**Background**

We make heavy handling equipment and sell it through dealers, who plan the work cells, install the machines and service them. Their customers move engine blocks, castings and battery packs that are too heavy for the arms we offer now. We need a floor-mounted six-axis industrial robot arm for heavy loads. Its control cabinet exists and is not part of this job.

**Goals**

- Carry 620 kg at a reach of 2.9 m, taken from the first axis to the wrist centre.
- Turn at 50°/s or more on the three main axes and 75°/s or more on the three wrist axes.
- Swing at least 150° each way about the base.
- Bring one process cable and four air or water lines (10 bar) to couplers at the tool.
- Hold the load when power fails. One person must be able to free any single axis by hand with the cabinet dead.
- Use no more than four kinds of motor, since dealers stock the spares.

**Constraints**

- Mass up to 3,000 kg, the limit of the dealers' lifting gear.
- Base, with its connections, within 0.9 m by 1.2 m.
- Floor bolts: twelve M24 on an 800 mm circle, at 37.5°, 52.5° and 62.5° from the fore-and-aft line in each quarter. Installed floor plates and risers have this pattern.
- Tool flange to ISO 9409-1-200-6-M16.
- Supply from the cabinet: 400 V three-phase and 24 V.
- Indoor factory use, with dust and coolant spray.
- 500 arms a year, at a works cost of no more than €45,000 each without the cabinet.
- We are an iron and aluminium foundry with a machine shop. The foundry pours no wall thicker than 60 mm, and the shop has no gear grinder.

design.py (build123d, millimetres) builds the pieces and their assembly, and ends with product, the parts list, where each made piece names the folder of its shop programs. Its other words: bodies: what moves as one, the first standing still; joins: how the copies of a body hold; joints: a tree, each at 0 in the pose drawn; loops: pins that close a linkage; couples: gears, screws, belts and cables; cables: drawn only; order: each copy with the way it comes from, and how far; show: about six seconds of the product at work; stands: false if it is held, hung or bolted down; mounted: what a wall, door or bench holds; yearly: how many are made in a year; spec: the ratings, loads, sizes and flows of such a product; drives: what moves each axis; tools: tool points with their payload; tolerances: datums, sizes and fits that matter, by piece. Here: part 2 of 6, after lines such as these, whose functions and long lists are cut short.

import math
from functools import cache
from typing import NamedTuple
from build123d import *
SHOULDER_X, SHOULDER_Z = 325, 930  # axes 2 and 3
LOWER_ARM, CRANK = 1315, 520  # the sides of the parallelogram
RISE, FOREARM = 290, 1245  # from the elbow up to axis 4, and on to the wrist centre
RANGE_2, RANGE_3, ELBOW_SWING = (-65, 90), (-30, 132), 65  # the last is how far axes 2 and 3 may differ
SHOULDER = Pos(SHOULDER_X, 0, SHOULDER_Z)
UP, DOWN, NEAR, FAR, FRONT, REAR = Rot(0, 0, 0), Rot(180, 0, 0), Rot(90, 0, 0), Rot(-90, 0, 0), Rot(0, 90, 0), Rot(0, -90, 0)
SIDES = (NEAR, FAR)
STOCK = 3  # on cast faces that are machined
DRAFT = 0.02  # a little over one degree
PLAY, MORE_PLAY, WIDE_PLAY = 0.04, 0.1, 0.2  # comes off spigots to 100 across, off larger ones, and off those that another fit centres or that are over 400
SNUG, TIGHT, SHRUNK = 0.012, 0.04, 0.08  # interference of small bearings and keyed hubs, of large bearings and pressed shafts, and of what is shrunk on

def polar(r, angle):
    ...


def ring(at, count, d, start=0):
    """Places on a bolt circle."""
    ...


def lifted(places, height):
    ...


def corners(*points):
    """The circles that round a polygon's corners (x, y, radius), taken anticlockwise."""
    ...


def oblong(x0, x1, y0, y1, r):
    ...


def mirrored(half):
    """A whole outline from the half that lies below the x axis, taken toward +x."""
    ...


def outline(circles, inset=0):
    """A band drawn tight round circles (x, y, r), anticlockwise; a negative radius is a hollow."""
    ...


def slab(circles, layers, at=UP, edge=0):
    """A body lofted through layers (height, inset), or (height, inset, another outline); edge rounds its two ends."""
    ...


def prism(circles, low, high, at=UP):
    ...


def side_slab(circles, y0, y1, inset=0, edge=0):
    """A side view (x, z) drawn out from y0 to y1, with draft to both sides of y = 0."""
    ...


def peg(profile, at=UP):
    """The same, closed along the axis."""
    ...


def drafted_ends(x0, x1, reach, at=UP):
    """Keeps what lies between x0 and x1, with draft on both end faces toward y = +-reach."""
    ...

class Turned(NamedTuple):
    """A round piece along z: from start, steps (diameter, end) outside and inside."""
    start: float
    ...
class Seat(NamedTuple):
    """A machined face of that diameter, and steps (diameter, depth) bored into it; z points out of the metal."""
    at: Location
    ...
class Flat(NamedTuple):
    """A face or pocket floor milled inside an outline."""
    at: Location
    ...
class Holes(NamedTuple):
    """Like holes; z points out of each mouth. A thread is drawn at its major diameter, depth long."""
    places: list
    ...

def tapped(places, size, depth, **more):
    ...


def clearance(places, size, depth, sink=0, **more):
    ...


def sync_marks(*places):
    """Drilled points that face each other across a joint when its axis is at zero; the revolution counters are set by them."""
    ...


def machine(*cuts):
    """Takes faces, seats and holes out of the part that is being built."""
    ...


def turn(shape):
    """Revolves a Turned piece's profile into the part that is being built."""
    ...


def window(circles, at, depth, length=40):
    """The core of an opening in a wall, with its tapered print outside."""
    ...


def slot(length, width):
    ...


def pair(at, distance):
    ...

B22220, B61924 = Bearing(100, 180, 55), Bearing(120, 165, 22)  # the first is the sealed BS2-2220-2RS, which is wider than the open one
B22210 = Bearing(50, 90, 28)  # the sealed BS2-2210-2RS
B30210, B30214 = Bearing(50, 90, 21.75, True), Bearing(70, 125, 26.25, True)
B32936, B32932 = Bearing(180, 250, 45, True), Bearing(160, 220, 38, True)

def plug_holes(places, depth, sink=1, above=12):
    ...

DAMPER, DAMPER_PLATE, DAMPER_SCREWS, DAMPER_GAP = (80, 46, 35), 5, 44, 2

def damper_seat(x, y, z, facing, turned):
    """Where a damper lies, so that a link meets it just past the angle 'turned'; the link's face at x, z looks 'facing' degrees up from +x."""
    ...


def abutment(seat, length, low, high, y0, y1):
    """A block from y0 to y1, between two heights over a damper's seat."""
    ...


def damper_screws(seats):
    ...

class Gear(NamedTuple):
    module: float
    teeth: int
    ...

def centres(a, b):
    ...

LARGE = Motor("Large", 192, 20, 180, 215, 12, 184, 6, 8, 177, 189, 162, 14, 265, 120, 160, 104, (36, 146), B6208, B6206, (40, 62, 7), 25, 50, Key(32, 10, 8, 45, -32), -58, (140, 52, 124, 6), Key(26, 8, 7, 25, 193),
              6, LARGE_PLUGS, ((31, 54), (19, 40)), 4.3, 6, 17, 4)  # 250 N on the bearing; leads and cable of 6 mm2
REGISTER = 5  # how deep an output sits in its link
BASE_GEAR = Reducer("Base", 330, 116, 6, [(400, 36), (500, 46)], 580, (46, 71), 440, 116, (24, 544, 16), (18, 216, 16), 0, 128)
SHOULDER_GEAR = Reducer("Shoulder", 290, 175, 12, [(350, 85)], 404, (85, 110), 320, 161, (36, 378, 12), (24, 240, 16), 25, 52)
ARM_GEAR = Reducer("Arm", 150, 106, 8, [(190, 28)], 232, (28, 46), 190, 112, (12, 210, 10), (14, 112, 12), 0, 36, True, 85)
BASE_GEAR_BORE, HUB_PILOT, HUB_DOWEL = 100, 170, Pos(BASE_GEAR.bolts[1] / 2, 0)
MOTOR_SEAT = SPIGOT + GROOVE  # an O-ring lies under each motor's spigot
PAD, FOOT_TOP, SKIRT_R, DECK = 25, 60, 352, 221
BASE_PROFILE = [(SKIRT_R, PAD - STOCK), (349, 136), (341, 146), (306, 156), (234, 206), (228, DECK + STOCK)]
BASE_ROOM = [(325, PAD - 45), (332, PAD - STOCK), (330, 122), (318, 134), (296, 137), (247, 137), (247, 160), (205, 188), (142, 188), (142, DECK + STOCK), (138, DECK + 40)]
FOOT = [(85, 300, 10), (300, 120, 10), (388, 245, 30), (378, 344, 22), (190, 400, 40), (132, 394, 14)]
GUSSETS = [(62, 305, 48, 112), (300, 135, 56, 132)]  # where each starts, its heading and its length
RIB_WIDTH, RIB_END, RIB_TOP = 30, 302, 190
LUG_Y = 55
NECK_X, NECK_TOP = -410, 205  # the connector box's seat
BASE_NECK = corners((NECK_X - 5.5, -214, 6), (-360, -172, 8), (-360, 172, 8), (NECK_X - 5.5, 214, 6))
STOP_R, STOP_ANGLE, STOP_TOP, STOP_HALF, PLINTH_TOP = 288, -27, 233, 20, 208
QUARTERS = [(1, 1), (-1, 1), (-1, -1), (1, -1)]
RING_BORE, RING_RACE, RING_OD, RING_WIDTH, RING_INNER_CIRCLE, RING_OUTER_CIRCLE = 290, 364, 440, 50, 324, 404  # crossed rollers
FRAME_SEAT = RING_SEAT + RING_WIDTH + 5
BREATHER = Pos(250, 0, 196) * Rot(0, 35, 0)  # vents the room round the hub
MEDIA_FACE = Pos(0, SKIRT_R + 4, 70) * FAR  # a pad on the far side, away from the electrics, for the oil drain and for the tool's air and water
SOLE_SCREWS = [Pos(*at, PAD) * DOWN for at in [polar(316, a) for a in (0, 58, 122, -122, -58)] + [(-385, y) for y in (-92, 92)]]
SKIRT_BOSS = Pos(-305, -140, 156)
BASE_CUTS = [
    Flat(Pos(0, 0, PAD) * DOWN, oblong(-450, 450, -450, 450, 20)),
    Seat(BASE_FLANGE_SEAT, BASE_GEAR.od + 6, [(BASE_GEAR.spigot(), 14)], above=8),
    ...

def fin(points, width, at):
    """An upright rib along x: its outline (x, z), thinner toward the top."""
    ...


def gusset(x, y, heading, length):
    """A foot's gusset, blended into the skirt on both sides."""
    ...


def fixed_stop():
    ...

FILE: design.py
@cache
def base_pattern():
    low = PAD - STOCK
    with BuildPart() as base:
        add(peg(BASE_PROFILE))
        fillet(base.edges().filter_by(GeomType.CIRCLE).filter_by_position(Axis.Z, 130, 210), 10)
        for sx, sy in QUARTERS:
            add(slab(corners(*[(sx * x, sy * y, r) for x, y, r in FOOT][::sx * sy]), [(low, 0), (FOOT_TOP, 1)], edge=(0, 4)))
            for x, y, heading, length in GUSSETS:
                add(gusset(sx * x, sy * y, sy * (heading if sx > 0 else 180 - heading), length))
        add([fin([(220, 140), (RIB_END + 2, 140), (RIB_END, RIB_TOP), (220, 207)], RIB_WIDTH, Rot(0, 0, 7.5 + 15 * k)) for k in range(24)])
        add([fin([(215, 100), (344, 100), (342, 172), (240, 210), (215, 210)], 26, Pos(0, y)) for y in (-LUG_Y, LUG_Y)])
        add(fixed_stop())
        add(slab(BASE_NECK, [(low, 0), (NECK_TOP + STOCK, 3.7)]))
        add(slab(oblong(-380, -290, -133, 133, 12), [(low, 0), (142, 2.4)]))
        add(slab(oblong(-84, 84, SKIRT_R - 24, MEDIA_FACE.position.Y + STOCK + 1, 4), [(low, 0), (116, 1.8)]))
        add(peg([(14, -26), (12, 0)], SKIRT_BOSS))
        add(peg([(19, -14), (19, 0)], BREATHER))
    return base.part


@cache
def base_cores():
    with BuildPart() as core:
        add(peg(BASE_ROOM))
        add(slab(oblong(NECK_X - 50, -250, -115, 115, 20), [(PAD - 30, 2), (PAD - STOCK, 0), (122, 3)]))  # the harness's way
        add([peg([(20, -120), (18, STOCK)], at * Pos(0, math.copysign(8, -at.position.Y) * (at.position.X < -SKIRT_R))) for at in SOLE_SCREWS], mode=Mode.SUBTRACT)
    return [core.part]


def make_base():
    with BuildPart() as base:
        add(base_pattern())
        add(base_cores(), mode=Mode.SUBTRACT)
        machine(*BASE_CUTS)
    return base.part


# ---------------------------------------------------------------- balancer of axis 2
# A gas spring on the far side pulls between a pin on the frame and a pin on the lower arm. Both stand plumb over axis 2, so that it draws the arm back upright from either side.
BALANCER_LOW, BALANCER_HIGH, BALANCER_FACE = 320, 1080, 250  # the pins' heights over axis 2, and the plane that they are screwed to
BALANCER_SPIGOT, BALANCER_FLANGE, BALANCER_CIRCLE, BALANCER_PAD_R = 50, (112, 18), 88, 60
BALANCER_BEARING, CIRCLIP, CIRCLIP_GROOVE = BALANCER_FLANGE[1] + 8, (3, 7.6, 8.6, 3.5, 11), (93.5, 3.15)  # DIN 472 90 x 3: thickness, back, lugs, their holes and the gap
BALANCER_PIN = Turned(-20, [(BALANCER_SPIGOT + TIGHT, 0), BALANCER_FLANGE, (B22210.bore + 8, BALANCER_BEARING), (B22210.bore + 2 * SNUG, BALANCER_BEARING + B22210.width - 0.5)], edge=1)
BALANCER_PIN_HOLES = [clearance(ring(Pos(0, 0, BALANCER_FLANGE[1]), 6, BALANCER_CIRCLE), 10, BALANCER_FLANGE[1], sink=11), tapped([Pos(0, 0, BALANCER_PIN.outside[-1][1])], 16, 38)]
BALANCER_WASHER = (17.5, 56, 5)
SPRING_CLOSED, SPRING_STROKE, SPRING_OD, SPRING_BORE, SPRING_ROD = 750, 400, 125, 63, 32
SPRING_NECK, SPRING_GLAND, SPRING_PISTON = 80, 70, 40  # lengths: from each eye's middle to the closed tube, of the rod's guide, and of the piston
SPRING_EYE = Turned(-B22210.width / 2 - 4, [(120, B22210.width / 2 + 8)], [(B22210.od - 8, -B22210.width / 2), (B22210.od - TIGHT, B22210.width / 2),
                                                                          (CIRCLIP_GROOVE[0], B22210.width / 2 + CIRCLIP_GROOVE[1]), (B22210.od, B22210.width / 2 + 8)], 1)


def balancer_cuts(at, height, behind):
    """A pin's seat at that height over axis 2, bored through to the plane 'behind', and its threads."""
    face = at * Pos(0, BALANCER_FACE, height) * FAR
    return [Seat(face, 2 * BALANCER_PAD_R + 10, [(BALANCER_SPIGOT, BALANCER_FACE - behind + 2)], above=6), tapped(ring(face, 6, BALANCER_CIRCLE), 10, 25)]


def make_balancer_tube():
    """From its eye along +y. The seals, and the jacket that holds most of the gas, are not drawn"""
    end, r = SPRING_CLOSED - SPRING_NECK, SPRING_OD / 2
    gland = end - SPRING_GLAND
    with BuildPart() as tube:
        turn(SPRING_EYE)
        add(peg([(17, 50), (17, SPRING_NECK - 5), (r, SPRING_NECK + 20), (r, end - 18), (r - 3, end - 15), (45, end - 15), (45, end)], FAR))
        add(peg([(10, r - 5), (10, r + 10)], Pos(0, SPRING_NECK + 45)))  # the cap of the charging valve
        add(peg([(SPRING_BORE / 2, gland - SPRING_STROKE - SPRING_PISTON - 10), (SPRING_BORE / 2, gland), (SPRING_ROD / 2, gland), (SPRING_ROD / 2, end + 1)], FAR), mode=Mode.SUBTRACT)
    return tube.part


def make_balancer_rod():
    """From its eye along -y; its collar and its piston end the stroke."""
    r, head, piston = (SPRING_ROD - MORE_PLAY) / 2, (SPRING_BORE - MORE_PLAY) / 2, SPRING_NECK + SPRING_GLAND + SPRING_STROKE
    with BuildPart() as rod:
        turn(SPRING_EYE)
        add(peg([(r, 50), (r, SPRING_NECK - 15), (25, SPRING_NECK - 15), (25, SPRING_NECK), (r, SPRING_NECK), (r, piston), (head, piston), (head, piston + SPRING_PISTON)], NEAR))
    return rod.part


def make_circlip():
    thickness, back, lug, hole, gap = CIRCLIP
    r = CIRCLIP_GROOVE[0] / 2
    with BuildPart() as circlip:
        with BuildSketch():
            Circle(r)
            with Locations((0, -0.2 * back)):
                Circle(r - 0.8 * back, mode=Mode.SUBTRACT)
            with Locations((0, -r)):
                Rectangle(gap + 4 * hole, 2 * lug + 2)
                Rectangle(gap, r, mode=Mode.SUBTRACT)
            Circle(r, mode=Mode.INTERSECT)
            with Locations(*[(side * (gap / 2 + hole), lug - hole + 1 - r) for side in (-1, 1)]):
                Circle(hole / 2, mode=Mode.SUBTRACT)
        extrude(amount=thickness)
    return circlip.part


# ---------------------------------------------------------------- frame
CHEEK_IN, CHEEK_OUT, CHEEK_WALL, BOSS_R, NECK_R = 214, 335, 18, 242, 255
FRAME_WIDE = [(-140, 372, 30), (270, 385, 40), (385, 600, 110), (SHOULDER_X, SHOULDER_Z, BOSS_R), (-105, 480, 60)]
FRAME_FACE = [(-135, 432, 22), (262, 420, 32), (325, 600, 100), (SHOULDER_X, SHOULDER_Z, BOSS_R - 18), (-93, 492, 58)]
FRAME_ROOM, NECK_ROOM_R = [(-108, 396, 40), (266, 397, 40), (363, 606, 110), (SHOULDER_X, SHOULDER_Z, BOSS_R), (-47, 480, 90)], 210  # inside, the walls swell toward the saddles and the neck
FRAME_BEVEL = 262  # where the cheeks begin to lean in
FRAME_FLOOR, CHAMBER_TOP = FRAME_SEAT + 25, 356
SADDLE_FRONT, SADDLE_REAR = 535, 430
CENTRE_GEAR, PINION_1 = Gear(2.5, 106, 0, 25), Gear(2.5, 26, 0, 30)
MOTOR_1_X = centres(CENTRE_GEAR, PINION_1)
CHAMBER = [(0, 0, 143), (MOTOR_1_X, 0, 40)]
CHAMBER_SCREWS = [Pos(*polar(157, a), CHAMBER_TOP) for a in range(60, 301, 30)] + [Pos(MOTOR_1_X + 20, y, CHAMBER_TOP) for y in (-52, 52)]
CHAMBER_DOWELS = [Pos(*polar(157, a), CHAMBER_TOP) for a in (45, -45)]
FLANGE_OD = 428
OUTPUT_Y = 200
DAMPER_Y, ABUTMENT = 183, (88, 45)
# the faces that meet the dampers (x, z, facing): under the lower arm's far lug and its nose, and on the crank's lower lug and its horn
ARM_STRIKERS, CRANK_STRIKERS = ((-260, -35, -90), (260, 50, -90)), ((-169, -231, -30), (88, 252, 32))
DAMPERS = [SHOULDER * damper_seat(x, y, z, facing, turned) for y, strikers, ends in ((DAMPER_Y, ARM_STRIKERS, RANGE_2), (-DAMPER_Y, CRANK_STRIKERS, RANGE_3)) for (x, z, facing), turned in zip(strikers, ends)]
CHEEK_RIBS, STOP_RIB_Z = ((345, 300), (320, 300), (245, 640)), 640  # the angle and reach of those that start at the boss; a level one backs the abutments
CHEEK_BOSSES = [(374, 652, 19), (372, 579, 22), (98, 580, 22)]
CLAMP_BOSS = [(102, 741, 16), (128, 733, 16)]
CABLE_WINDOW = [(96, 658, 22), (104, 692, 25)]
STOP_PIN_AT = Pos(*polar(STOP_R, STOP_ANGLE), FRAME_SEAT + 4) * DOWN
STOP_PIN_D, STOP_BOSS = 42, 42  # a crash bends the soft pin, which is then replaced
STOP_SOCKET_D, STOP_PIN_DEPTH = 52, 76  # its thicker shank stays straight, and tapers off inside the socket's mouth
STOP_SCREW = Pos(STOP_PIN_AT.position) * Pos(0, -STOP_BOSS, 40) * NEAR
STOP_PIN = Turned(-STOP_PIN_DEPTH, [(STOP_SOCKET_D - PLAY, 0), (STOP_PIN_D, 62)], edge=1, cone=(STOP_SOCKET_D - PLAY, 0, (STOP_SOCKET_D - PLAY - STOP_PIN_D) / 2, 1))
WELL = [(0, 0, 180), (MOTOR_1_X + 80, -80, 26), (MOTOR_1_X + 80, 80, 26)]  # the axis-1 drive goes in through it
TAIL_NOTCH = corners((-300, 280, 10), (-178, 280, 10), (-178, 348, 30), (-143, 460, 10), (-300, 460, 10))  # the crank's tail dips into it
TAIL_NOTCH_SECTION = oblong(-98, 98, FRAME_FLOOR + 10, 520, 36)  # seen from behind
CHEEK_SEATS = [Seat(SHOULDER * side * Pos(0, 0, CHEEK_OUT), 0, [(FLANGE_OD + 4, CHEEK_OUT - OUTPUT_Y - SHOULDER_GEAR.flange[0]), (SHOULDER_GEAR.spigot(), CHEEK_OUT - CHEEK_IN + 2)], above=4) for side in SIDES]
FRAME_REGISTER = Seat(Pos(0, 0, FRAME_SEAT - REGISTER) * DOWN, 2 * NECK_R + 8, [(RING_OD - TIGHT, REGISTER), (HUB_PILOT, 2 * REGISTER + 1), (150, REGISTER + 30)])
BALANCER_LUG = [(SHOULDER_X - 100, SHOULDER_Z + 180, 20), (SHOULDER_X + 100, SHOULDER_Z + 180, 20), (SHOULDER_X, SHOULDER_Z + BALANCER_LOW, BALANCER_PAD_R + 10)]  # on the far cheek
LUG_CUTS = balancer_cuts(SHOULDER, BALANCER_LOW, CHEEK_IN)
FAR_MARKS = Rot(0, 35, 0)  # those of axis 2 stand in front of that lug
FRAME_MARKS = sync_marks(Pos(0, NECK_R, FRAME_SEAT + 8) * FAR, *[SHOULDER * turned * Pos(0, side * (CHEEK_IN + 10), BOSS_R - 4.5) for side, turned in ((-1, UP), (1, FAR_MARKS))])


def on_cheeks(points, y):
    return [Pos(x, 0, z) * side * Pos(0, 0, y) for side in SIDES for x, z, _ in points]


FRAME_CUTS = [
    *CHEEK_SEATS, FRAME_REGISTER, Seat(Pos(0, 0, FRAME_FLOOR), 246, [(150, 2)], above=10), Flat(Pos(0, 0, CHAMBER_TOP), [(x, y, r - 4) for x, y, r in WELL], 13),
    tapped([SHOULDER * side * at for side in SIDES for at in SHOULDER_GEAR.ring_places(OUTPUT_Y + SHOULDER_GEAR.flange[0])], 12, 27),
    tapped(ring(Pos(0, 0, FRAME_SEAT) * DOWN, 24, RING_OUTER_CIRCLE, 7.5), 12, 21), clearance(BASE_GEAR.bolt_places(Pos(0, 0, FRAME_FLOOR)), 16, 25), tapped(CHAMBER_SCREWS, 8, 18), Holes(CHAMBER_DOWELS, 8, 14, ream=True),
    tapped(damper_screws(DAMPERS), 8, 17), tapped(on_cheeks(CHEEK_BOSSES[:1], CHEEK_OUT + 8), 16, 26), tapped(on_cheeks(CHEEK_BOSSES[1:], CHEEK_OUT + 8), 20, 26, through=True),
    tapped(on_cheeks(CLAMP_BOSS, CHEEK_OUT + 8), 12, 26, through=True), Seat(STOP_PIN_AT, STOP_SOCKET_D + 12, [(STOP_SOCKET_D, STOP_PIN_DEPTH)], above=10),
    tapped([STOP_SCREW], 10, STOP_BOSS - STOP_SOCKET_D / 2 + 1, through=True, above=2), FRAME_MARKS, *LUG_CUTS]


def frame_body(circles, inset=0):
    wide, face = inset + FRAME_BEVEL * DRAFT, CHEEK_OUT - inset
    return slab(circles, [(-face, inset, FRAME_FACE), (inset / 4 - FRAME_BEVEL, wide), (0, inset), (FRAME_BEVEL - inset / 4, wide), (face, inset, FRAME_FACE)], NEAR, 0 if inset else 6)


@cache
def frame_pattern():
    with BuildPart() as frame:
        add(peg([(NECK_R, 240), (NECK_R, 385), (NECK_R - 60, 420)]) & drafted_ends(FRAME_SEAT - REGISTER - 0.5, 500, 265, REAR))
        add(peg([(STOP_BOSS, -10), (STOP_BOSS, 100)], STOP_PIN_AT * DOWN) & drafted_ends(STOP_PIN_AT.position.Z - 1, 500, 300, REAR))
        add(frame_body(FRAME_WIDE))
        add([peg([(r + 3, -2), (r, 8)], at) for at, (_, _, r) in zip(on_cheeks(CHEEK_BOSSES, CHEEK_OUT), CHEEK_BOSSES * 2)])
        add([side_slab(CLAMP_BOSS, *span, inset=-6) for span in ((-CHEEK_OUT - 8, 2 - CHEEK_OUT), (CHEEK_OUT - 2, CHEEK_OUT + 8))])
        add(side_slab(BALANCER_LUG, CHEEK_IN - 2, BALANCER_FACE - 2, edge=(3, 0)))
        add(side_slab(BALANCER_LUG, CHEEK_IN, FRAME_BEVEL, inset=4) & peg([(BOSS_R + 14, BALANCER_FACE - 4), (BOSS_R - 10, FRAME_BEVEL + 2)], SHOULDER * FAR))
        add(peg([(BALANCER_PAD_R, -4), (BALANCER_PAD_R - 1, STOCK)], LUG_CUTS[0].at))
    return frame.part


@cache
def frame_cores():
    saddle = [corners((-CHEEK_IN, low + 4, 110), (0, low, 900), (CHEEK_IN, low + 4, 110), (CHEEK_IN, 1400, 10), (-CHEEK_IN, 1400, 10)) for low in (SADDLE_REAR, SADDLE_FRONT)]
    across = Location(Plane.YZ)
    with BuildPart() as gap:
        add(slab(saddle[0], [(-330, 0), (150, 0), (330, 0, saddle[1]), (700, 0, saddle[1])], across))
        add(side_slab(FRAME_WIDE, -CHEEK_IN - 5, CHEEK_IN + 5, inset=-45), mode=Mode.INTERSECT)
    with BuildPart() as room:
        add(frame_body(FRAME_ROOM, CHEEK_WALL))
        add(peg([(NECK_ROOM_R - 14, FRAME_FLOOR + 8), (NECK_ROOM_R, FRAME_FLOOR + 22), (NECK_ROOM_R, 378), (NECK_ROOM_R - 40, 410)]))
        add(prism(WELL, CHAMBER_TOP + STOCK, SADDLE_FRONT))
        add(peg([(STOP_BOSS - 2, 0), (STOP_BOSS - 2, CHAMBER_TOP - FRAME_SEAT), (STOP_SOCKET_D / 2, CHAMBER_TOP - FRAME_SEAT + 8)], STOP_PIN_AT * DOWN), mode=Mode.SUBTRACT)
        add(prism([(x, y, r + 27) for x, y, r in CHAMBER], 290, CHAMBER_TOP + STOCK) - prism(CHAMBER, 280, 400), mode=Mode.SUBTRACT)
        add([peg([(16, -44), (19, 0)], at) for at in on_cheeks(CHEEK_BOSSES[:1], CHEEK_OUT + 8)], mode=Mode.SUBTRACT)
        for side in SIDES:
            add(peg([(222, CHEEK_IN - 1), (222, 270), (232, 284), (232, CHEEK_OUT)], SHOULDER * side), mode=Mode.SUBTRACT)
            for angle, length in CHEEK_RIBS:
                add(SHOULDER * Rot(0, -angle, 0) * side * Solid.make_box(length - 200, 16, CHEEK_OUT - CHEEK_IN + 1, Plane((200, -8, CHEEK_IN - 1))), mode=Mode.SUBTRACT)
            add(Pos(0, 0, STOP_RIB_Z) * side * Solid.make_box(340, 16, CHEEK_OUT - CHEEK_IN + 1, Plane((SHOULDER_X - 135, -8, CHEEK_IN - 1))), mode=Mode.SUBTRACT)
    with BuildPart() as core:
        add([gap.part, room.part, side_slab(BALANCER_LUG, 0, CHEEK_IN, inset=-20), side_slab(TAIL_NOTCH, -CHEEK_IN, CHEEK_IN) & prism(TAIL_NOTCH_SECTION, -330, 0, across)])
        add([abutment(seat, ABUTMENT[0], -ABUTMENT[1], 0, *(math.copysign(y, seat.position.Y) for y in (DAMPER_Y - 27, CHEEK_OUT))) for seat in DAMPERS], mode=Mode.SUBTRACT)
        add([abutment(seat, ABUTMENT[0] + 10, 0, DAMPER[2], DAMPER_Y - 30, CHEEK_IN) for seat in DAMPERS[:2]])
        add(prism(oblong(SHOULDER_X + 30, SHOULDER_X + 110, STOP_RIB_Z - 16, STOP_RIB_Z + 12, 5), DAMPER_Y - 23, CHEEK_OUT, NEAR), mode=Mode.SUBTRACT)
        add([seat.core() for seat in (*CHEEK_SEATS, FRAME_REGISTER, LUG_CUTS[0])])
        add([side_slab(CABLE_WINDOW, *span, inset=-6.5) for span in ((-CHEEK_OUT - 30, 30 - CHEEK_OUT), (CHEEK_OUT - 30, CHEEK_OUT + 30))])
    behind_boss = side_slab(oblong(219, 335, 250, 400, 10), STOP_PIN_AT.position.Y - 4, 30).cut(frame_pattern())
    return [core.part, behind_boss]


def make_frame():
    with BuildPart() as frame:
        add(frame_pattern())
        add(frame_cores(), mode=Mode.SUBTRACT)
        machine(*FRAME_CUTS)
    return frame.part


# ---------------------------------------------------------------- shoulder motor flange, drawn in its reducer's place
FLANGE_BACK, FLANGE_GROOVE, FLANGE_RIM, FLANGE_DOME, FLANGE_PAD = SHOULDER_GEAR.flange[1], 132, 144, 191, 210
FLANGE_PLUGS = [Pos(*polar(146, a), FLANGE_DOME + 8) for a in (143, 263)]
FLANGE_POCKET = Seat(Pos(0, 0, FLANGE_BACK) * DOWN, FLANGE_OD + 10, [(SHOULDER_GEAR.nose, SHOULDER_GEAR.back + 1 - FLANGE_BACK)])
FLANGE_CUTS = [FLANGE_POCKET, Seat(Pos(0, 0, FLANGE_PAD), 310, [(LARGE.pilot, MOTOR_SEAT)], above=6), clearance(SHOULDER_GEAR.ring_places(FLANGE_GROOVE + 2), 12, 24, sink=2, above=3),
               tapped(LARGE.bolts(FLANGE_PAD), 12, 19), plug_holes(FLANGE_PLUGS, 38)]


@cache
def motor_flange_pattern():
    r = FLANGE_OD / 2
    with BuildPart() as flange:
        add(peg([(r, FLANGE_BACK - STOCK), (r - 0.8, FLANGE_RIM - 2), (r - 3, FLANGE_RIM), (r - 11, FLANGE_RIM), (r - 13, FLANGE_GROOVE + 2), (177, FLANGE_GROOVE + 2), (175, FLANGE_DOME - 14), (160, FLANGE_DOME - 2), (140, FLANGE_DOME)]))
        add(slab(oblong(-106, 106, -106, 106, 18), [(FLANGE_DOME - 16, 0), (FLANGE_PAD + STOCK, 2)]))
        add([peg([(21, -30), (18, 0)], at) for at in FLANGE_PLUGS])
    return flange.part


def motor_flange_cores():
    nose, end = SHOULDER_GEAR.back - 2, SHOULDER_GEAR.length
    return [peg([(150, FLANGE_BACK - 40), (157, FLANGE_BACK - STOCK), (157, nose), (149, nose), (148, end + 3), (80, end + 6), (70, end + 20), (50, end + 20), (50, FLANGE_PAD + STOCK), (47, FLANGE_PAD + 30)])]


def make_motor_flange():
    with BuildPart() as flange:
        add(motor_flange_pattern())
        add(motor_flange_cores(), mode=Mode.SUBTRACT)
        machine(*FLANGE_CUTS)
    return flange.part


# ---------------------------------------------------------------- lower arm, about axis 2
ARM_ROWS = [(50, -45, 284), (190, -38, 293), (330, -22, 299), (470, -12, 294), (610, -24, 274), (750, -42, 245), (925, -60, 213), (1065, -79, 185), (1205, -96, 158), (1345, -112, 134), (1445, -122, 116)]  # z, rear, front
ARM_HALF, ARM_WALL, FORK = 190, 14, 108
HUB_Y, LUG_NEAR, LUG_FAR = OUTPUT_Y + REGISTER, (-135, -80), 160
SUPPORT_BOSS = 9  # on the inside of the near lug, for the bearing's shoulder
SCOOP = [(270, -LUG_NEAR[0]), (410, ARM_HALF), (443, ARM_HALF + 13)]  # leaves room for the crank's hub
FAR_LUG = [(0, 0, 215), (95, -66, 100), (218, 14, -32), (262, 80, 24), (230, 330, 40), (30, 330, 40)]
FAR_NOSES = [corners((-302, ARM_STRIKERS[0][1], 8), (-120, ARM_STRIKERS[0][1], 8), (-150, 110, 8), (-302, 5, 14)), corners((120, ARM_STRIKERS[1][1], 8), (294, ARM_STRIKERS[1][1], 8), (262, 125, 60), (120, 190, 8))]
NEAR_LUG = [(0, 0, 125), (235, 72, 22), (200, 300, 40), (25, 300, 40)]
MOUTH = corners((-340, -270, 30), (350, -270, 30), (350, 45, 12), (255, 55, 60), (140, 190, 120), (-60, 300, 60), (-340, 120, 30))
# A roof closes the box over the mouth, with a round-edged window for the harness; the far lug swells toward the roof, and the side walls toward the ears
ROOF_WALL, ROOF_WINDOW, ROOF_WINDOW_AT, ROOF_EDGE = 18, slot(150, 110), Pos(90, 65, 218) * Rot(0, 30, 0), 7
ROOF_DRAIN, ROOF_DRAIN_AT = 24, Pos(244, 20, 50)  # lets out sand and water from behind the roof
HAUNCH, FORK_WALL = 30, 24
HAUNCH_TOE = corners((-340, -270, 30), (350, -270, 30), (350, -110, 12), (185, -90, 60), (120, 100, 120), (-110, 230, 60), (-340, 120, 30))
FORK_SWELL = corners(*mirrored([(0, -ARM_HALF, 5), (680, -ARM_HALF, 5), (970, FORK_WALL - ARM_HALF, 100), (LOWER_ARM, FORK_WALL - ARM_HALF, 5)]))
FORK_GAP = corners((-160, 865, 12), (60, 1145, 120), (230, 1140, 12), (230, 1475, 12), (-160, 1475, 12))
# axes 2 and 3 stop against each other in the fork: the arm housing's tail and its chin each meet two dampers on a shelf
ELBOW_DAMPERS = [Pos(0, 0, LOWER_ARM) * damper_seat(x, y, z, facing, turned) for x, z, facing, turned in ((-320, -67, -91, -ELBOW_SWING), (171, 63, -45, ELBOW_SWING)) for y in (-67, 67)]
SHELF = (112, 30)
EARS = [(0, LOWER_ARM, 112), (-500, 300, 40), (-500, -300, 40), (700, -300, 40), (620, 300, 40)]
EAR_FACE = ARM_HALF + 2
ELBOW_SEAL, ELBOW_BEARING_Y, CAP_OD, CAP_CIRCLE, CAP_DEPTH = (85, 110, 12), 128, 152, 138, 8
EAR_SEATS = [Seat(Pos(0, 0, LOWER_ARM) * side * Pos(0, 0, EAR_FACE), 190, [(CAP_OD + 4, CAP_DEPTH), (B30214.od - TIGHT, EAR_FACE - ELBOW_BEARING_Y), (ELBOW_SEAL[1], EAR_FACE - FORK + 2)], above=6) for side in SIDES]
CAP_SCREWS = [ring(seat.at * Pos(0, 0, -CAP_DEPTH), 4, CAP_CIRCLE, 20) for seat in EAR_SEATS]

SUPPORT_SEAT = Seat(NEAR * Pos(0, 0, -LUG_NEAR[0] - 1), 236, [(B22220.od - TIGHT, B22220.width), (B22220.od - 16, LUG_NEAR[1] - LUG_NEAR[0] + SUPPORT_BOSS + 2)], above=4)
RETAINER_SCREWS = ring(SUPPORT_SEAT.at, 6, 206)
HOSE_RING_AT = Pos(38, -ARM_HALF - 4, 1101) * NEAR * Rot(0, 0, 8)
HOSE_FOOT_AT = Pos(128, -ARM_HALF - 4, 500) * NEAR * Rot(0, 0, 8)
RING_FOOT, HOSE_FOOT = 50, 28  # the distances of their screws
ARM_WINDOWS = [(Pos(270, 0, 615) * Rot(0, -10, 0) * FRONT, 120, 44), (Pos(-30, 0, 640) * Rot(0, -6, 0) * REAR, 170, 90)]
HOSE_WINDOW = Pos(112, -ARM_HALF, 625) * NEAR * Rot(0, 0, 104)
ARM_CLIP_AT = Pos(125, ARM_HALF - ARM_WALL, 625) * NEAR  # holds the harness, and is reached through that window
ARM_BOSS = Pos(112, -ARM_HALF - 6, 800) * NEAR
ARM_MARK = sync_marks(FAR_MARKS * Pos(0, ARM_HALF - 1, BOSS_R + 10) * FAR)
BALANCER_FOOT, BALANCER_FOOT_TOP = [(30, BALANCER_HIGH - 190, 44), (20, BALANCER_HIGH + 10, 84)], 212  # spreads the pull of the balancer's boss over the far wall
ARM_PIN_CUTS = balancer_cuts(UP, BALANCER_HIGH, ARM_HALF - FORK_WALL)
LOWER_ARM_CUTS = [
    Seat(FAR * Pos(0, 0, HUB_Y), 350, [(SHOULDER_GEAR.output, REGISTER)], above=6), SUPPORT_SEAT, *EAR_SEATS,
    tapped(SHOULDER_GEAR.bolt_places(FAR * Pos(0, 0, OUTPUT_Y)), 16, OUTPUT_Y - LUG_FAR, through=True), tapped(RETAINER_SCREWS, 6, 14), tapped(sum(CAP_SCREWS, []), 5, 12),
    tapped(pair(HOSE_RING_AT, RING_FOOT), 8, 18), tapped(pair(HOSE_FOOT_AT, HOSE_FOOT), 8, ARM_WALL + 4, through=True), tapped([at for seat in EAR_SEATS for at in ring(seat.at, 2, 172, 20)], 8, 16),
    tapped([ARM_CLIP_AT * DOWN * Pos(0, 0, ARM_WALL)], 6, ARM_WALL + 1, through=True),
    tapped(damper_screws(ELBOW_DAMPERS), 8, 17), tapped([ARM_BOSS], 8, ARM_WALL + 6, through=True), ARM_MARK, *ARM_PIN_CUTS]


def arm_loft(inset, rows):
    section = lambda x0, x1: corners(*mirrored([(x0, 0, 900), (x0 + 3, 22 - ARM_HALF, 30), (x0 + 24, -ARM_HALF, 30), (x1 - 62, -ARM_HALF, 24), (x1 - 20, 42 - ARM_HALF, 30), (x1 - 2, -92, 40), (x1, 0, 900)]))
    return Solid.make_loft([Pos(0, 0, z) * outline(section(x0, x1), inset) for z, x0, x1 in rows])


def scoop(inset):
    return peg([*[(r, y - inset) for r, y in SCOOP], (SCOOP[-1][0], 300)], NEAR)


@cache
def lower_arm_pattern():
    with BuildPart() as arm:
        add(arm_loft(0, ARM_ROWS))
        add(slab(EARS, [(-200, 20), (-140, 4), (0, 0), (140, 4), (200, 20)], NEAR), mode=Mode.INTERSECT)
        add(scoop(0), mode=Mode.SUBTRACT)
        add([side_slab(FAR_LUG, 0, ARM_HALF - 4), *[side_slab(nose, 0, HUB_Y) for nose in FAR_NOSES], side_slab(NEAR_LUG, LUG_NEAR[0], 0)])
        add([peg([(178, ARM_HALF - 10), (168, HUB_Y + STOCK)], FAR), peg([(120, 120), (116, STOCK - LUG_NEAR[0] - 1)], NEAR)])
        add([peg([(94, -30), (92, STOCK)], seat.at) for seat in EAR_SEATS])
        add([slab(slot(distance + 36, 36), [(-8, 0), (0, 2)], at) for at, distance in ((HOSE_RING_AT, RING_FOOT), (HOSE_FOOT_AT, HOSE_FOOT))])
        add(peg([(14, -10), (11, 0)], ARM_BOSS))
        add(slab(BALANCER_FOOT, [(-BALANCER_FOOT_TOP, 22), (10 - ARM_HALF, 0)], NEAR))
        add(peg([(BALANCER_PAD_R + 6, ARM_HALF - ARM_WALL - BALANCER_FACE), (BALANCER_PAD_R, STOCK)], ARM_PIN_CUTS[0].at))
    return arm.part


@cache
def lower_arm_cores():
    with BuildPart() as core:
        add(arm_loft(ARM_WALL, ARM_ROWS))
        add(scoop(-LUG_NEAR[0] + LUG_NEAR[1]) & Solid.make_box(900, 600, 330, Plane((-400, -400, -100))), mode=Mode.SUBTRACT)
        add([scoop(ARM_WALL + 2), peg([(250, LUG_FAR - HAUNCH / 2), (380, ARM_HALF)], FAR)], mode=Mode.SUBTRACT)
        add(side_slab(MOUTH, -200, 200, inset=-ROOF_WALL), mode=Mode.SUBTRACT)
        add(prism(FORK_SWELL, -400, 400, REAR), mode=Mode.INTERSECT)
        add(side_slab(oblong(-200, 400, 90, LOWER_ARM - 125, 30), -200, 200), mode=Mode.INTERSECT)
        add(slab(MOUTH, [(-LUG_FAR, LUG_FAR * DRAFT, HAUNCH_TOE), *[(-y, abs(y) * DRAFT) for y in (LUG_FAR - HAUNCH, 0, LUG_NEAR[1])]], NEAR))
        add(prism(ROOF_WINDOW, -50, 50, ROOF_WINDOW_AT))
        fillet(core.edges(Select.NEW), ROOF_EDGE)
        add(peg([(ROOF_DRAIN / 2, 0), (ROOF_DRAIN / 2, 70)], ROOF_DRAIN_AT))
        add(side_slab(FORK_GAP, -FORK - 32, FORK + 32).cut(*[peg([(68, FORK), (72, FORK + 33)], Pos(0, 0, LOWER_ARM) * side) for side in SIDES]))
        add(peg([(106, -LUG_NEAR[1] - SUPPORT_BOSS), (116, 1 - LUG_NEAR[1])], NEAR), mode=Mode.SUBTRACT)
        for seat in ELBOW_DAMPERS[::2]:
            add(abutment(seat, SHELF[0], -SHELF[1], 0, -ARM_HALF, ARM_HALF), mode=Mode.SUBTRACT)
            add(abutment(seat, SHELF[0] + 40, 0, 2 * DAMPER[2], -FORK, FORK))
        add([seat.core() for seat in (SUPPORT_SEAT, *EAR_SEATS, ARM_PIN_CUTS[0])] + [peg([(80, LUG_FAR - 5), (80, HUB_Y + STOCK), (76, HUB_Y + 40)], FAR)])
        add([slab(slot(length, width), [(-40, 0), (20, 0), (30, width / 2 - 2)], at) for at, length, width in ARM_WINDOWS] + [window(slot(130, 66), HOSE_WINDOW, 30)])
    return [core.part]


def make_lower_arm():
    with BuildPart() as arm:
        add(lower_arm_pattern())
        add(lower_arm_cores(), mode=Mode.SUBTRACT)
        machine(*LOWER_ARM_CUTS)
    return arm.part


# ---------------------------------------------------------------- rod, its pins, and the forks that hold them
EYE_R, EYE_HALF, EYE_SHOULDER, FORK_HALF, FORK_FACE = 62, 50, 14, 54, 90
PIN_BODY, PIN_HEAD, PIN_RECESS, LOCK_R = 62, 88, 12, 37.5
ROD_OUTLINE = [(0, 0, EYE_R), (141, 240, -150), (124, 1010, -150), (0, LOWER_ARM, EYE_R), (2, 1035, 100), (-8, 190, 70)]
ROD_HALF, ROD_WEB, ROD_FLANGE = 34, 8, 15
ROD_END_HALF = EYE_HALF - 2  # the cast flanges stand back from the eyes' milled faces, and so keep clear of both forks and the counterweight
ROD_EYELET = [(-36, 1165, 13), (-28, 1203, 19)]
ROD_SEATS = [Seat(Pos(0, 0, z) * side * Pos(0, 0, EYE_HALF), 2 * EYE_R + 10, [(B30210.od - TIGHT, EYE_HALF - EYE_SHOULDER), (B30210.od - 10, EYE_HALF + 1)], above=6) for z in (0, LOWER_ARM) for side in SIDES]
PIN_SEATS = [Seat(Pos(-CRANK, 0, 0) * side * Pos(0, 0, FORK_FACE), 0, [(PIN_HEAD + 2, PIN_RECESS), (PIN_BODY, FORK_FACE - FORK_HALF + 2)], above=4) for side in SIDES]
PIN_CLOCKS = (Rot(0, 0, 0), Rot(0, 0, 135))  # of the lower and the upper pin
LOCK_SCREWS = [PIN_SEATS[0].at * clock * Pos(LOCK_R, 0, -PIN_RECESS) for clock in PIN_CLOCKS]
NIPPLES = tapped([Pos(0, 0, -EYE_R) * DOWN, Pos(0, 0, LOWER_ARM + EYE_R)], 8, EYE_R - B30210.od / 2 + 6, pitch=1, through=True)  # grease goes in between the bearings
ROD_CUTS = [*ROD_SEATS, NIPPLES]


@cache
def rod_pattern():
    wide, eyes = ROD_END_HALF, [peg([(EYE_R - 1, -61), (EYE_R + 6, 0), (EYE_R - 1, 61)], Pos(0, 0, z) * NEAR) for z in (0, LOWER_ARM)]
    front = corners(*mirrored([(-100, -wide, 5), (65, -wide, 60), (230, -ROD_HALF, 300), (LOWER_ARM - 250, -ROD_HALF, 300), (LOWER_ARM - 65, -wide, 60), (LOWER_ARM + 100, -wide, 5)]))
    with BuildPart() as rod:
        add(side_slab(ROD_OUTLINE, -EYE_HALF - STOCK, EYE_HALF + STOCK))
        add(prism(front, -200, 200, REAR).fuse(*eyes), mode=Mode.INTERSECT)
        for side in (-1, 1):
            pocket = slab(ROD_OUTLINE, [(side * ROD_WEB, ROD_FLANGE + 8), (side * (ROD_WEB + 6), ROD_FLANGE + 2), (side * 60, ROD_FLANGE - 2)], NEAR)
            add(pocket.cut(*eyes), mode=Mode.SUBTRACT)
        add(slab(ROD_EYELET, [(-12, -1), (0, 0), (12, -1)], NEAR), mode=Mode.SUBTRACT)
    return rod.part


def rod_cores():
    return [ROD_SEATS[k].core().fuse(ROD_SEATS[k + 1].core()) for k in (0, 2)]


def make_rod():
    with BuildPart() as rod:
        add(rod_pattern())
        add(rod_cores(), mode=Mode.SUBTRACT)
        machine(*ROD_CUTS)
    return rod.part


# ---------------------------------------------------------------- crank and counterweight, about axis 3
WEIGHT_SEAT, TAIL_END = UP, -925  # the counterweight sits astride the crank's tail, on its level top
WEIGHT_SCREWS = [Pos(-638 - 75 * k, side * (FORK_HALF + FORK_FACE) / 2) for k in range(3) for side in (-1, 1)]
WEIGHT_DOWELS = [Pos(-890, side * 60) for side in (-1, 1)]
ROD_WAY = Pos(-CRANK, 0, 0) * Rot(0, -ELBOW_SWING - 4, 0) * Pos(-108, 0, 0)  # the floor of the groove in which the rod lies at the end of its swing
CRANK_OUTLINE = corners((-238, -258, 14), (-191, -277, 8), (-133, -176, 20), (-20, -240, 150), (168, -160, 140), (165, 130, 80), (59, 298, 14), (-33, 298, 30), (-115, 262, 20), (-135, 110, 60), (-330, 22, 150), (-490, 80, 70), (-590, 74, 45),
                        (-598, STOCK + 1.5, 8), (TAIL_END, STOCK + 1.5, 6), (-895, -226, 15), (-750, -186, 60), (-665, -116, 100), (-574, -88, 100), (-285, -152, 40))
CRANK_HUB_IN = -155
CRANK_PLAN = [(-1000, -FORK_FACE, 5), (-440, -FORK_FACE, 120), (-270, -HUB_Y + 4, 120), (400, -HUB_Y + 4, 5), (400, FORK_FACE, 5), (-1000, FORK_FACE, 5)]
CRANK_GAP = [(-374, FORK_FACE + 20, 10), (-374, -78, 30), (-256, CRANK_HUB_IN, 60), (330, CRANK_HUB_IN, 10), (330, FORK_FACE + 20, 10)]
# Two ribs make a channel of the arm where it steps over to the rod's plane. They meet under the hub and run out beyond it, clear of the lower arm's swing,
# and the plate is thickened round the bearing's retainer
CRANK_RIBS = corners((-420, -150, 8), (-250, -160, 60), (-30, -240, 100), (110, -240, 8), (110, -206, 8), (-84, -116, 160), (-268, 56, 60), (-420, 60, 8))
CRANK_CHANNEL = [(-312, -48, 42), (-30, -180, 12), (-262, -48, 36)]
CRANK_RIB_PLAN = corners((-400, -170, 5), (110, -170, 5), (110, -152, 5), (-60, -88, 200), (-250, -62, 300), (-400, -26, 5))
CRANK_SWELL, SWELL_AT, SWELL_R, SWELL_BORE = 143, NEAR * Pos(-50, -40), 225, 264
FORK_WEB, FORK_WEB_ROOT = oblong(-434, -396, -220, -20, 18), 20  # ties the fork's two cheeks, and runs into each with that radius
CRANK_POCKET = corners((-892, -46, 10), (-876, -200, 10), (-756, -166, 40), (-676, -96, 10), (-790, -46, 60))
HORN_POCKETS = [corners((12, 236, 5), (76, 226, 5), (48, 272, 5), (12, 268, 5)), corners((-112, 200, 5), (-66, 222, 5), (-62, 262, 5), (-104, 246, 5))]
HORN_BLOCK = NEAR * Pos(0, 281, HUB_Y + 2)
CRANK_MARK = sync_marks(HORN_BLOCK)
SUPPORT_HEAD, SUPPORT_SEAT_D, SUPPORT_FLOOR, SUPPORT_CIRCLE = 190, 112, 180, 156
CRANK_BORE = Seat(NEAR * Pos(0, 0, HUB_Y), 336, [(SHOULDER_GEAR.output, REGISTER), (SUPPORT_HEAD + 2, HUB_Y - SUPPORT_FLOOR), (SUPPORT_SEAT_D, HUB_Y + CRANK_HUB_IN + 2)], above=6)
CRANK_CUTS = [CRANK_BORE, *PIN_SEATS, Flat(WEIGHT_SEAT, oblong(TAIL_END - 20, -606, -110, 110, 12), 10),
              tapped(SHOULDER_GEAR.bolt_places(NEAR * Pos(0, 0, OUTPUT_Y)), 16, OUTPUT_Y + CRANK_HUB_IN, through=True), tapped(LOCK_SCREWS[:1], 6, 12),
              tapped(WEIGHT_SCREWS, 16, 28), Holes(WEIGHT_DOWELS, 12, 14, ream=True), tapped(ring(NEAR * Pos(0, 0, SUPPORT_FLOOR), 8, SUPPORT_CIRCLE), 10, SUPPORT_FLOOR + CRANK_HUB_IN, through=True),
              CRANK_MARK, Holes([NEAR * Pos(x, z, HUB_Y - 4) for x, z in ((-32, 280), (-44, 240))], 20, 46, through=True)]


@cache
def crank_pattern():
    with BuildPart() as crank:
        add(side_slab(CRANK_OUTLINE, -HUB_Y, FORK_FACE + 5))
        add(prism(corners(*CRANK_PLAN), -400, 400), mode=Mode.INTERSECT)
        add(peg([(160, HUB_Y - 10), (158, HUB_Y + STOCK)], NEAR))
        add([slab(CRANK_POCKET, [(side * 18, 6), (side * 100, -4)], NEAR) for side in (-1, 1)], mode=Mode.SUBTRACT)
        add([slab(pocket, [(HUB_Y - 14, 1), (HUB_Y, 0)], NEAR) for pocket in HORN_POCKETS], mode=Mode.SUBTRACT)
        add(slab(oblong(-12, 12, -9, 9, 3), [(-8, 0), (0, 0.5)], HORN_BLOCK))
        add([peg([(15, FORK_FACE - 4), (13, FORK_FACE + 10)], Pos(-442, 0, z) * NEAR) for z in (-22, -58)])
    return crank.part


def rod_groove(half):
    return prism(oblong(0, 220, -10, 700, 8), -half, half, ROD_WAY * NEAR)


@cache
def crank_cores():
    with BuildPart() as fork:
        add(side_slab(corners((-660, 130, 10), (-604, -14, 30), (-585, -140, 10), (-300, -190, 10), (-300, 130, 10)), -FORK_HALF, FORK_HALF))
        add(side_slab(FORK_WEB, -70, 70, inset=-2), mode=Mode.SUBTRACT)
        fillet([edge for edge in fork.edges(Select.NEW) if abs(edge.center().Y) > FORK_HALF - 1], FORK_WEB_ROOT)
    with BuildPart() as core:
        add(prism(corners(*CRANK_GAP), -400, 400) & side_slab(oblong(-420, 300, -300, 340, 30), CRANK_HUB_IN - 5, FORK_FACE + 15))
        ribs = slab(CRANK_RIBS, [(0, 1), (CRANK_SWELL - 8, -1), (CRANK_SWELL + 1, -7), (HUB_Y, -7)], NEAR) - slab(CRANK_CHANNEL, [(0, -2), (CRANK_SWELL - 8, 0), (CRANK_SWELL + 1, 7), (HUB_Y, 7)], NEAR)
        swell = peg([(SWELL_R, CRANK_SWELL), (SWELL_R + 34, CRANK_SWELL + 17)], SWELL_AT) - peg([(SWELL_BORE / 2 + 14, CRANK_SWELL - 2), (SWELL_BORE / 2 - 8, CRANK_SWELL + 20)], NEAR)
        add([prism(CRANK_RIB_PLAN, -400, 400) & more for more in (ribs, swell)], mode=Mode.SUBTRACT)
        add(rod_groove(FORK_HALF) & prism(oblong(-900, -CRANK, -200, 40, 10), -FORK_FACE, FORK_FACE, NEAR))
        add(fork.part)
        add([CRANK_BORE.core(), *[seat.core() for seat in PIN_SEATS]])
    return [core.part]


def make_crank():
    with BuildPart() as crank:
        add(crank_pattern())
        add(crank_cores(), mode=Mode.SUBTRACT)
        machine(*CRANK_CUTS)
    return crank.part


WEIGHT_HALF, WEIGHT_WING = 320, 267
WEIGHT_MIDDLE = corners((-1075, 146, 40), (-1075, -130, 150), (-945, -262, 90), (-770, -262, 6), (-578, 74, 6), (-880, 152, 300))
WEIGHT_NOSE = corners((-1072, 138, 40), (-1072, -130, 150), (-944, -260, 90), (-772, -260, 6), (-582, 71, 6), (-880, 143, 300))
WEIGHT_EDGE = corners((-1020, 108, 25), (-1020, -120, 130), (-960, -252, 35), (-885, -252, 6), (-712, 56, 6), (-880, 88, 300))
WEIGHT_SIDE = corners((-1006, 94, 20), (-1006, -115, 125), (-952, -246, 30), (-895, -248, 6), (-735, 34, 6), (-880, 68, 300))
WEIGHT_UNDERSIDE = Pos(-608, 0, -25) * Rot(0, -27, 0)
WEIGHT_TOP, WEIGHT_GRIP = 146, 76
# The foundry pours no wall over 60, so the weight is a stout shell round one core, and is filled with steel shot and grout through the core's two prints
WEIGHT_WALL, WEIGHT_INNER_WALL, WEIGHT_RAIL, SADDLE_HALF, SADDLE_BACK = 36, 22, 96, 118, TAIL_END - 32
WEIGHT_ROOM = ([(-1036, 104), (-1036, -120), (-889, -267), (-816, -267), (-636, 48), (-860, 104)],  # in the middle, and at each end
               [(-986, 62), (-986, -140), (-926, -200), (-888, -200), (-756, 31), (-880, 62)])
WEIGHT_MOUTHS = [WEIGHT_UNDERSIDE * Pos(-280, side * 195) for side in (-1, 1)]
WEIGHT_SIDE_THREADS = tapped([Pos(-803, side * 287, -116.5) * Rot(0, 0, side * 31) * Rot(0, 115, 0) for side in (-1, 1)], 16, 26, above=2)
WEIGHT_HOLES = clearance(lifted(WEIGHT_SCREWS, WEIGHT_TOP), 16, WEIGHT_TOP, sink=WEIGHT_TOP - WEIGHT_GRIP)
LIFTING_THREADS = tapped([Pos(-900, side * 74, WEIGHT_TOP) for side in (-1, 1)], 20, 40, above=6)  # for two eye bolts, over the centre of gravity
WEIGHT_CUTS = [Flat(WEIGHT_SEAT * DOWN, oblong(TAIL_END - 12, -590, -98, 98, 12), 8), WEIGHT_HOLES, Holes([at * DOWN for at in WEIGHT_DOWELS], 13, 14), LIFTING_THREADS, WEIGHT_SIDE_THREADS]


@cache
def counterweight_pattern():
    half = [(WEIGHT_HALF, WEIGHT_SIDE), (WEIGHT_HALF - 24, WEIGHT_EDGE), (100, WEIGHT_NOSE)]
    with BuildPart() as weight:
        add(slab(WEIGHT_MIDDLE, [*[(-y, 0, rows) for y, rows in half], (0, 0), *[(y, 0, rows) for y, rows in half[::-1]]], NEAR))
    return weight.part


def under_weight(wall=0):
    """What lies below the sloping underside, or within a wall of it."""
    points = [(WEIGHT_UNDERSIDE * Pos(x, 0, z)).position for x, z in ((-560, wall - STOCK), (-560, -70), (-200, -210), (90, -120), (90, wall - STOCK))]
    half = WEIGHT_HALF if wall else WEIGHT_WING
    return slab(corners(*[(p.X, p.Z, 10) for p in points]), [(-half, 5.5), (0, 0), (half, 5.5)], NEAR)


def make_ballast(shrink=0.3, proud=0):
    """The grout shrinks a little as it sets; without that, and standing proud of the mouths, this is the core."""
    middle, end = (corners(*[(x, z, 12) for x, z in points]) for points in WEIGHT_ROOM)
    inner, half = WEIGHT_INNER_WALL + shrink, WEIGHT_HALF - WEIGHT_WALL - shrink
    with BuildPart() as ballast:
        add(slab(middle, [(-half, shrink, end), (-100, shrink), (100, shrink), (half, shrink, end)], NEAR))
        add([under_weight(inner), prism(oblong(SADDLE_BACK - inner, -500, -320, 4 + inner, 30), -SADDLE_HALF - inner, SADDLE_HALF + inner, NEAR),
             prism(oblong(-inner, 220, -10, 700, 8), -WEIGHT_RAIL - shrink, WEIGHT_RAIL + shrink, ROD_WAY * NEAR)], mode=Mode.SUBTRACT)
        add([peg([(16 + shrink, -44 - shrink), (20 + shrink, 0)], at) for at in WEIGHT_SIDE_THREADS.places], mode=Mode.SUBTRACT)
        add([slab(oblong(-80, 80, -45, 45, 30), [(-proud, shrink), (inner + 10, shrink)], at) for at in WEIGHT_MOUTHS])
    return ballast.part


def counterweight_cores():
    with BuildPart() as core:
        add([under_weight(), prism(oblong(SADDLE_BACK, -560, -240, 4, 12), -SADDLE_HALF, SADDLE_HALF, NEAR)])
        add(prism(oblong(TAIL_END + 2, -540, -88, 88, 12), -STOCK, 10), mode=Mode.SUBTRACT)
        add([rod_groove(FORK_HALF - 2), peg([(110, -60), (110, 60)], Pos(-CRANK, 0, 0) * NEAR), make_ballast(0, 14)])
    return [core.part]


def make_counterweight():
    with BuildPart() as weight:
        add(counterweight_pattern())
        add(counterweight_cores(), mode=Mode.SUBTRACT)
        machine(*WEIGHT_CUTS)
    return weight.part


# ---------------------------------------------------------------- arm housing, about the elbow
BELL_X, NOSE_X, BELL_R, HOUSING_WALL = -300, 215, 210, 13
BARREL = [(BELL_R, BELL_X - 20), (BELL_R + 4, -255), (143, -172), (136, 130), (143, 190), (143, NOSE_X + 20)]  # radius, x
# This mesh lies after its reducer. The reducer's nose has MESH_TRAVEL of play, and two set screws push it toward the wheel until 0.05 of backlash, one arcminute, is left
WHEEL_4, PINION_4, MESH_TRAVEL = Gear(4, 80, 0, 50, 0.025), Gear(4, 42, 0, 50, 0.025), 0.2
DRIVE_4_Y = centres(WHEEL_4, PINION_4)
BELL = [(0, 0, BELL_R - 4), (0, DRIVE_4_Y, 146)]
WEB = [(-CRANK, 0, 63), (0, 8, 82), (175, 130, 45), (120, 250, 60), (-150, 250, 40), (-350, 185, -122)]
LUG_FACE, STUB_D, STUB_DEPTH = 100, 65, 60
# Inside the tail, the side walls swell to the thickness of the fork's lugs, and the slot for the rod ends round in the roof
TAIL_SWELL = corners(*mirrored([(-CRANK, -FORK_HALF, 5), (-435, -FORK_HALF, 100), (-330, -FORK_FACE, 5), (2 * NOSE_X, -FORK_FACE, 5)]))
TAIL_SLOT = oblong(-660, -410, -FORK_HALF, FORK_HALF, 45)
AXIS_4 = Pos(0, 0, RISE)
GEARS_4_X, REAR_BEARING_X, FRONT_BEARING_X = -245, -200, 150
DRIVE_4 = AXIS_4 * Pos(GEARS_4_X - REGISTER, DRIVE_4_Y) * FRONT  # the primary reducer's place
GEAR_ROOM_X = -239
BELL_RELIEF = [(130, GEAR_ROOM_X - 1), (176, GEAR_ROOM_X - 1), (142, REAR_BEARING_X), (132, REAR_BEARING_X)]  # cores out the bell round the rear bearing's seat
BELL_FACE = AXIS_4 * Pos(BELL_X, 0) * REAR
BELL_SCREWS = ([Pos(*polar(BELL_R - 15, a)) for a in range(180, 361, 30)] + [Pos(side * x, y) for x, y in ((174, 103), (152, 191)) for side in (-1, 1)]
               + [Pos(0, DRIVE_4_Y) * Pos(*polar(134, a)) for a in (15, 65, 115, 165)])
TOP_PAD, SIDE_PAD = AXIS_4 * Pos(135, 20, 146), Pos(130, FORK_FACE + 4, 135) * FAR
BELL_DOWELS = [Pos(*polar(BELL_R - 13, a)) for a in (195, 345)]  # centre the rear cover's seal on the axis
TAIL_PAD, TAIL_CLIP_AT = Pos(-208, -FORK_FACE - 3, -46) * NEAR, Pos(-400, FORK_FACE, -12) * FAR * Rot(0, 0, 90)
RIDGE_HALF, MARK_4 = 55, Rot(35, 0, 0)
HOUSING_MARK = sync_marks(AXIS_4 * MARK_4 * Pos(NOSE_X - 8, -143) * NEAR)
FRONT_SEAT = Seat(AXIS_4 * Pos(NOSE_X, 0) * FRONT, 300, [(B32936.od - TIGHT, NOSE_X - FRONT_BEARING_X)], above=16)
REAR_SEAT = Seat(AXIS_4 * Pos(GEAR_ROOM_X, 0) * REAR, 0, [(B32932.od - TIGHT, REAR_BEARING_X - GEAR_ROOM_X)], above=4)
DRIVE_4_SEAT = Seat(DRIVE_4 * Pos(0, 0, GEAR_ROOM_X - GEARS_4_X + REGISTER) * DOWN, 0, [(ARM_GEAR.od + 4, ARM_GEAR.flange[1] + GEARS_4_X - REGISTER - GEAR_ROOM_X), (ARM_GEAR.nose + MESH_TRAVEL, 92)], above=4)
MESH_SCREWS = [DRIVE_4 * Rot(0, 0, angle) * Pos(ARM_GEAR.od / 2, 0, sum(ARM_GEAR.flange) / 2) * FRONT for angle in (30, 150)]
STUB_SEATS = [Seat(side * Pos(0, 0, LUG_FACE), 130, [(STUB_D, STUB_DEPTH + 2)], above=6, blind=True) for side in SIDES]
ARM_HOUSING_CUTS = [
    Flat(BELL_FACE, oblong(-BELL_R - 0.5, 300, -300, 480, 26), 40), REAR_SEAT, DRIVE_4_SEAT, FRONT_SEAT, *STUB_SEATS, *PIN_SEATS, Flat(TOP_PAD, oblong(-60, 60, -70, 70, 12), 8),
    tapped([BELL_FACE * at for at in BELL_SCREWS], 8, 18), tapped([DRIVE_4 * at * DOWN for at in ARM_GEAR.ring_places(ARM_GEAR.flange[1])], 10, 20), tapped(LOCK_SCREWS[1:], 6, 12),
    tapped([seat.at * Pos(0, 0, -STUB_DEPTH - 2) for seat in STUB_SEATS[:1]], 16, 2 * (LUG_FACE - STUB_DEPTH - 2), through=True),
    tapped(pair(TOP_PAD * Rot(0, 0, 90), 50), 8, 14), tapped(pair(SIDE_PAD, 50), 8, 17, through=True), tapped(lifted(MESH_SCREWS, 25), 12, 24, through=True, above=3, countersink=20), Holes([BELL_FACE * at for at in BELL_DOWELS], 8, 12, ream=True),
    tapped([TAIL_CLIP_AT], 6, 15), tapped(pair(TAIL_PAD, 16), 5, 8), tapped([Pos(-CRANK - 40, -FORK_FACE, -36) * NEAR], 6, 10, above=2), tapped([AXIS_4 * Pos(-102, -RIDGE_HALF, 138) * NEAR], 8, 14), HOUSING_MARK]


@cache
def arm_housing_pattern():
    with BuildPart() as housing:
        add(peg(BARREL, AXIS_4 * FRONT))
        fillet(housing.edges().filter_by(GeomType.CIRCLE).filter_by_position(Axis.X, -270, 200), 25)
        add(slab(BELL, [(BELL_X - 20, 0), (-255, 0), (-165, 0, [(0, 0, 138), (0, DRIVE_4_Y, 131)])], AXIS_4 * FRONT) & drafted_ends(-400, -175, 400, AXIS_4))
        add(drafted_ends(BELL_X - STOCK, NOSE_X + STOCK, 400, AXIS_4), mode=Mode.INTERSECT)
        add(side_slab(WEB, -FORK_FACE, FORK_FACE, edge=10))
        add([peg([(64, -20), (61, STOCK)], seat.at) for seat in STUB_SEATS])
        add([side_slab(oblong(100, 170, RISE + 100, RISE + 150, 8), -25, 65), slab(slot(86, 36), [(-8, 0), (0, 2)], SIDE_PAD)])
        add([side_slab(oblong(-200, 110, RISE + 100, RISE + 146, 4), -RIDGE_HALF, RIDGE_HALF), slab(oblong(-18, 18, -10, 10, 4), [(-6, 0), (0, 0.5)], TAIL_PAD)])
    return housing.part
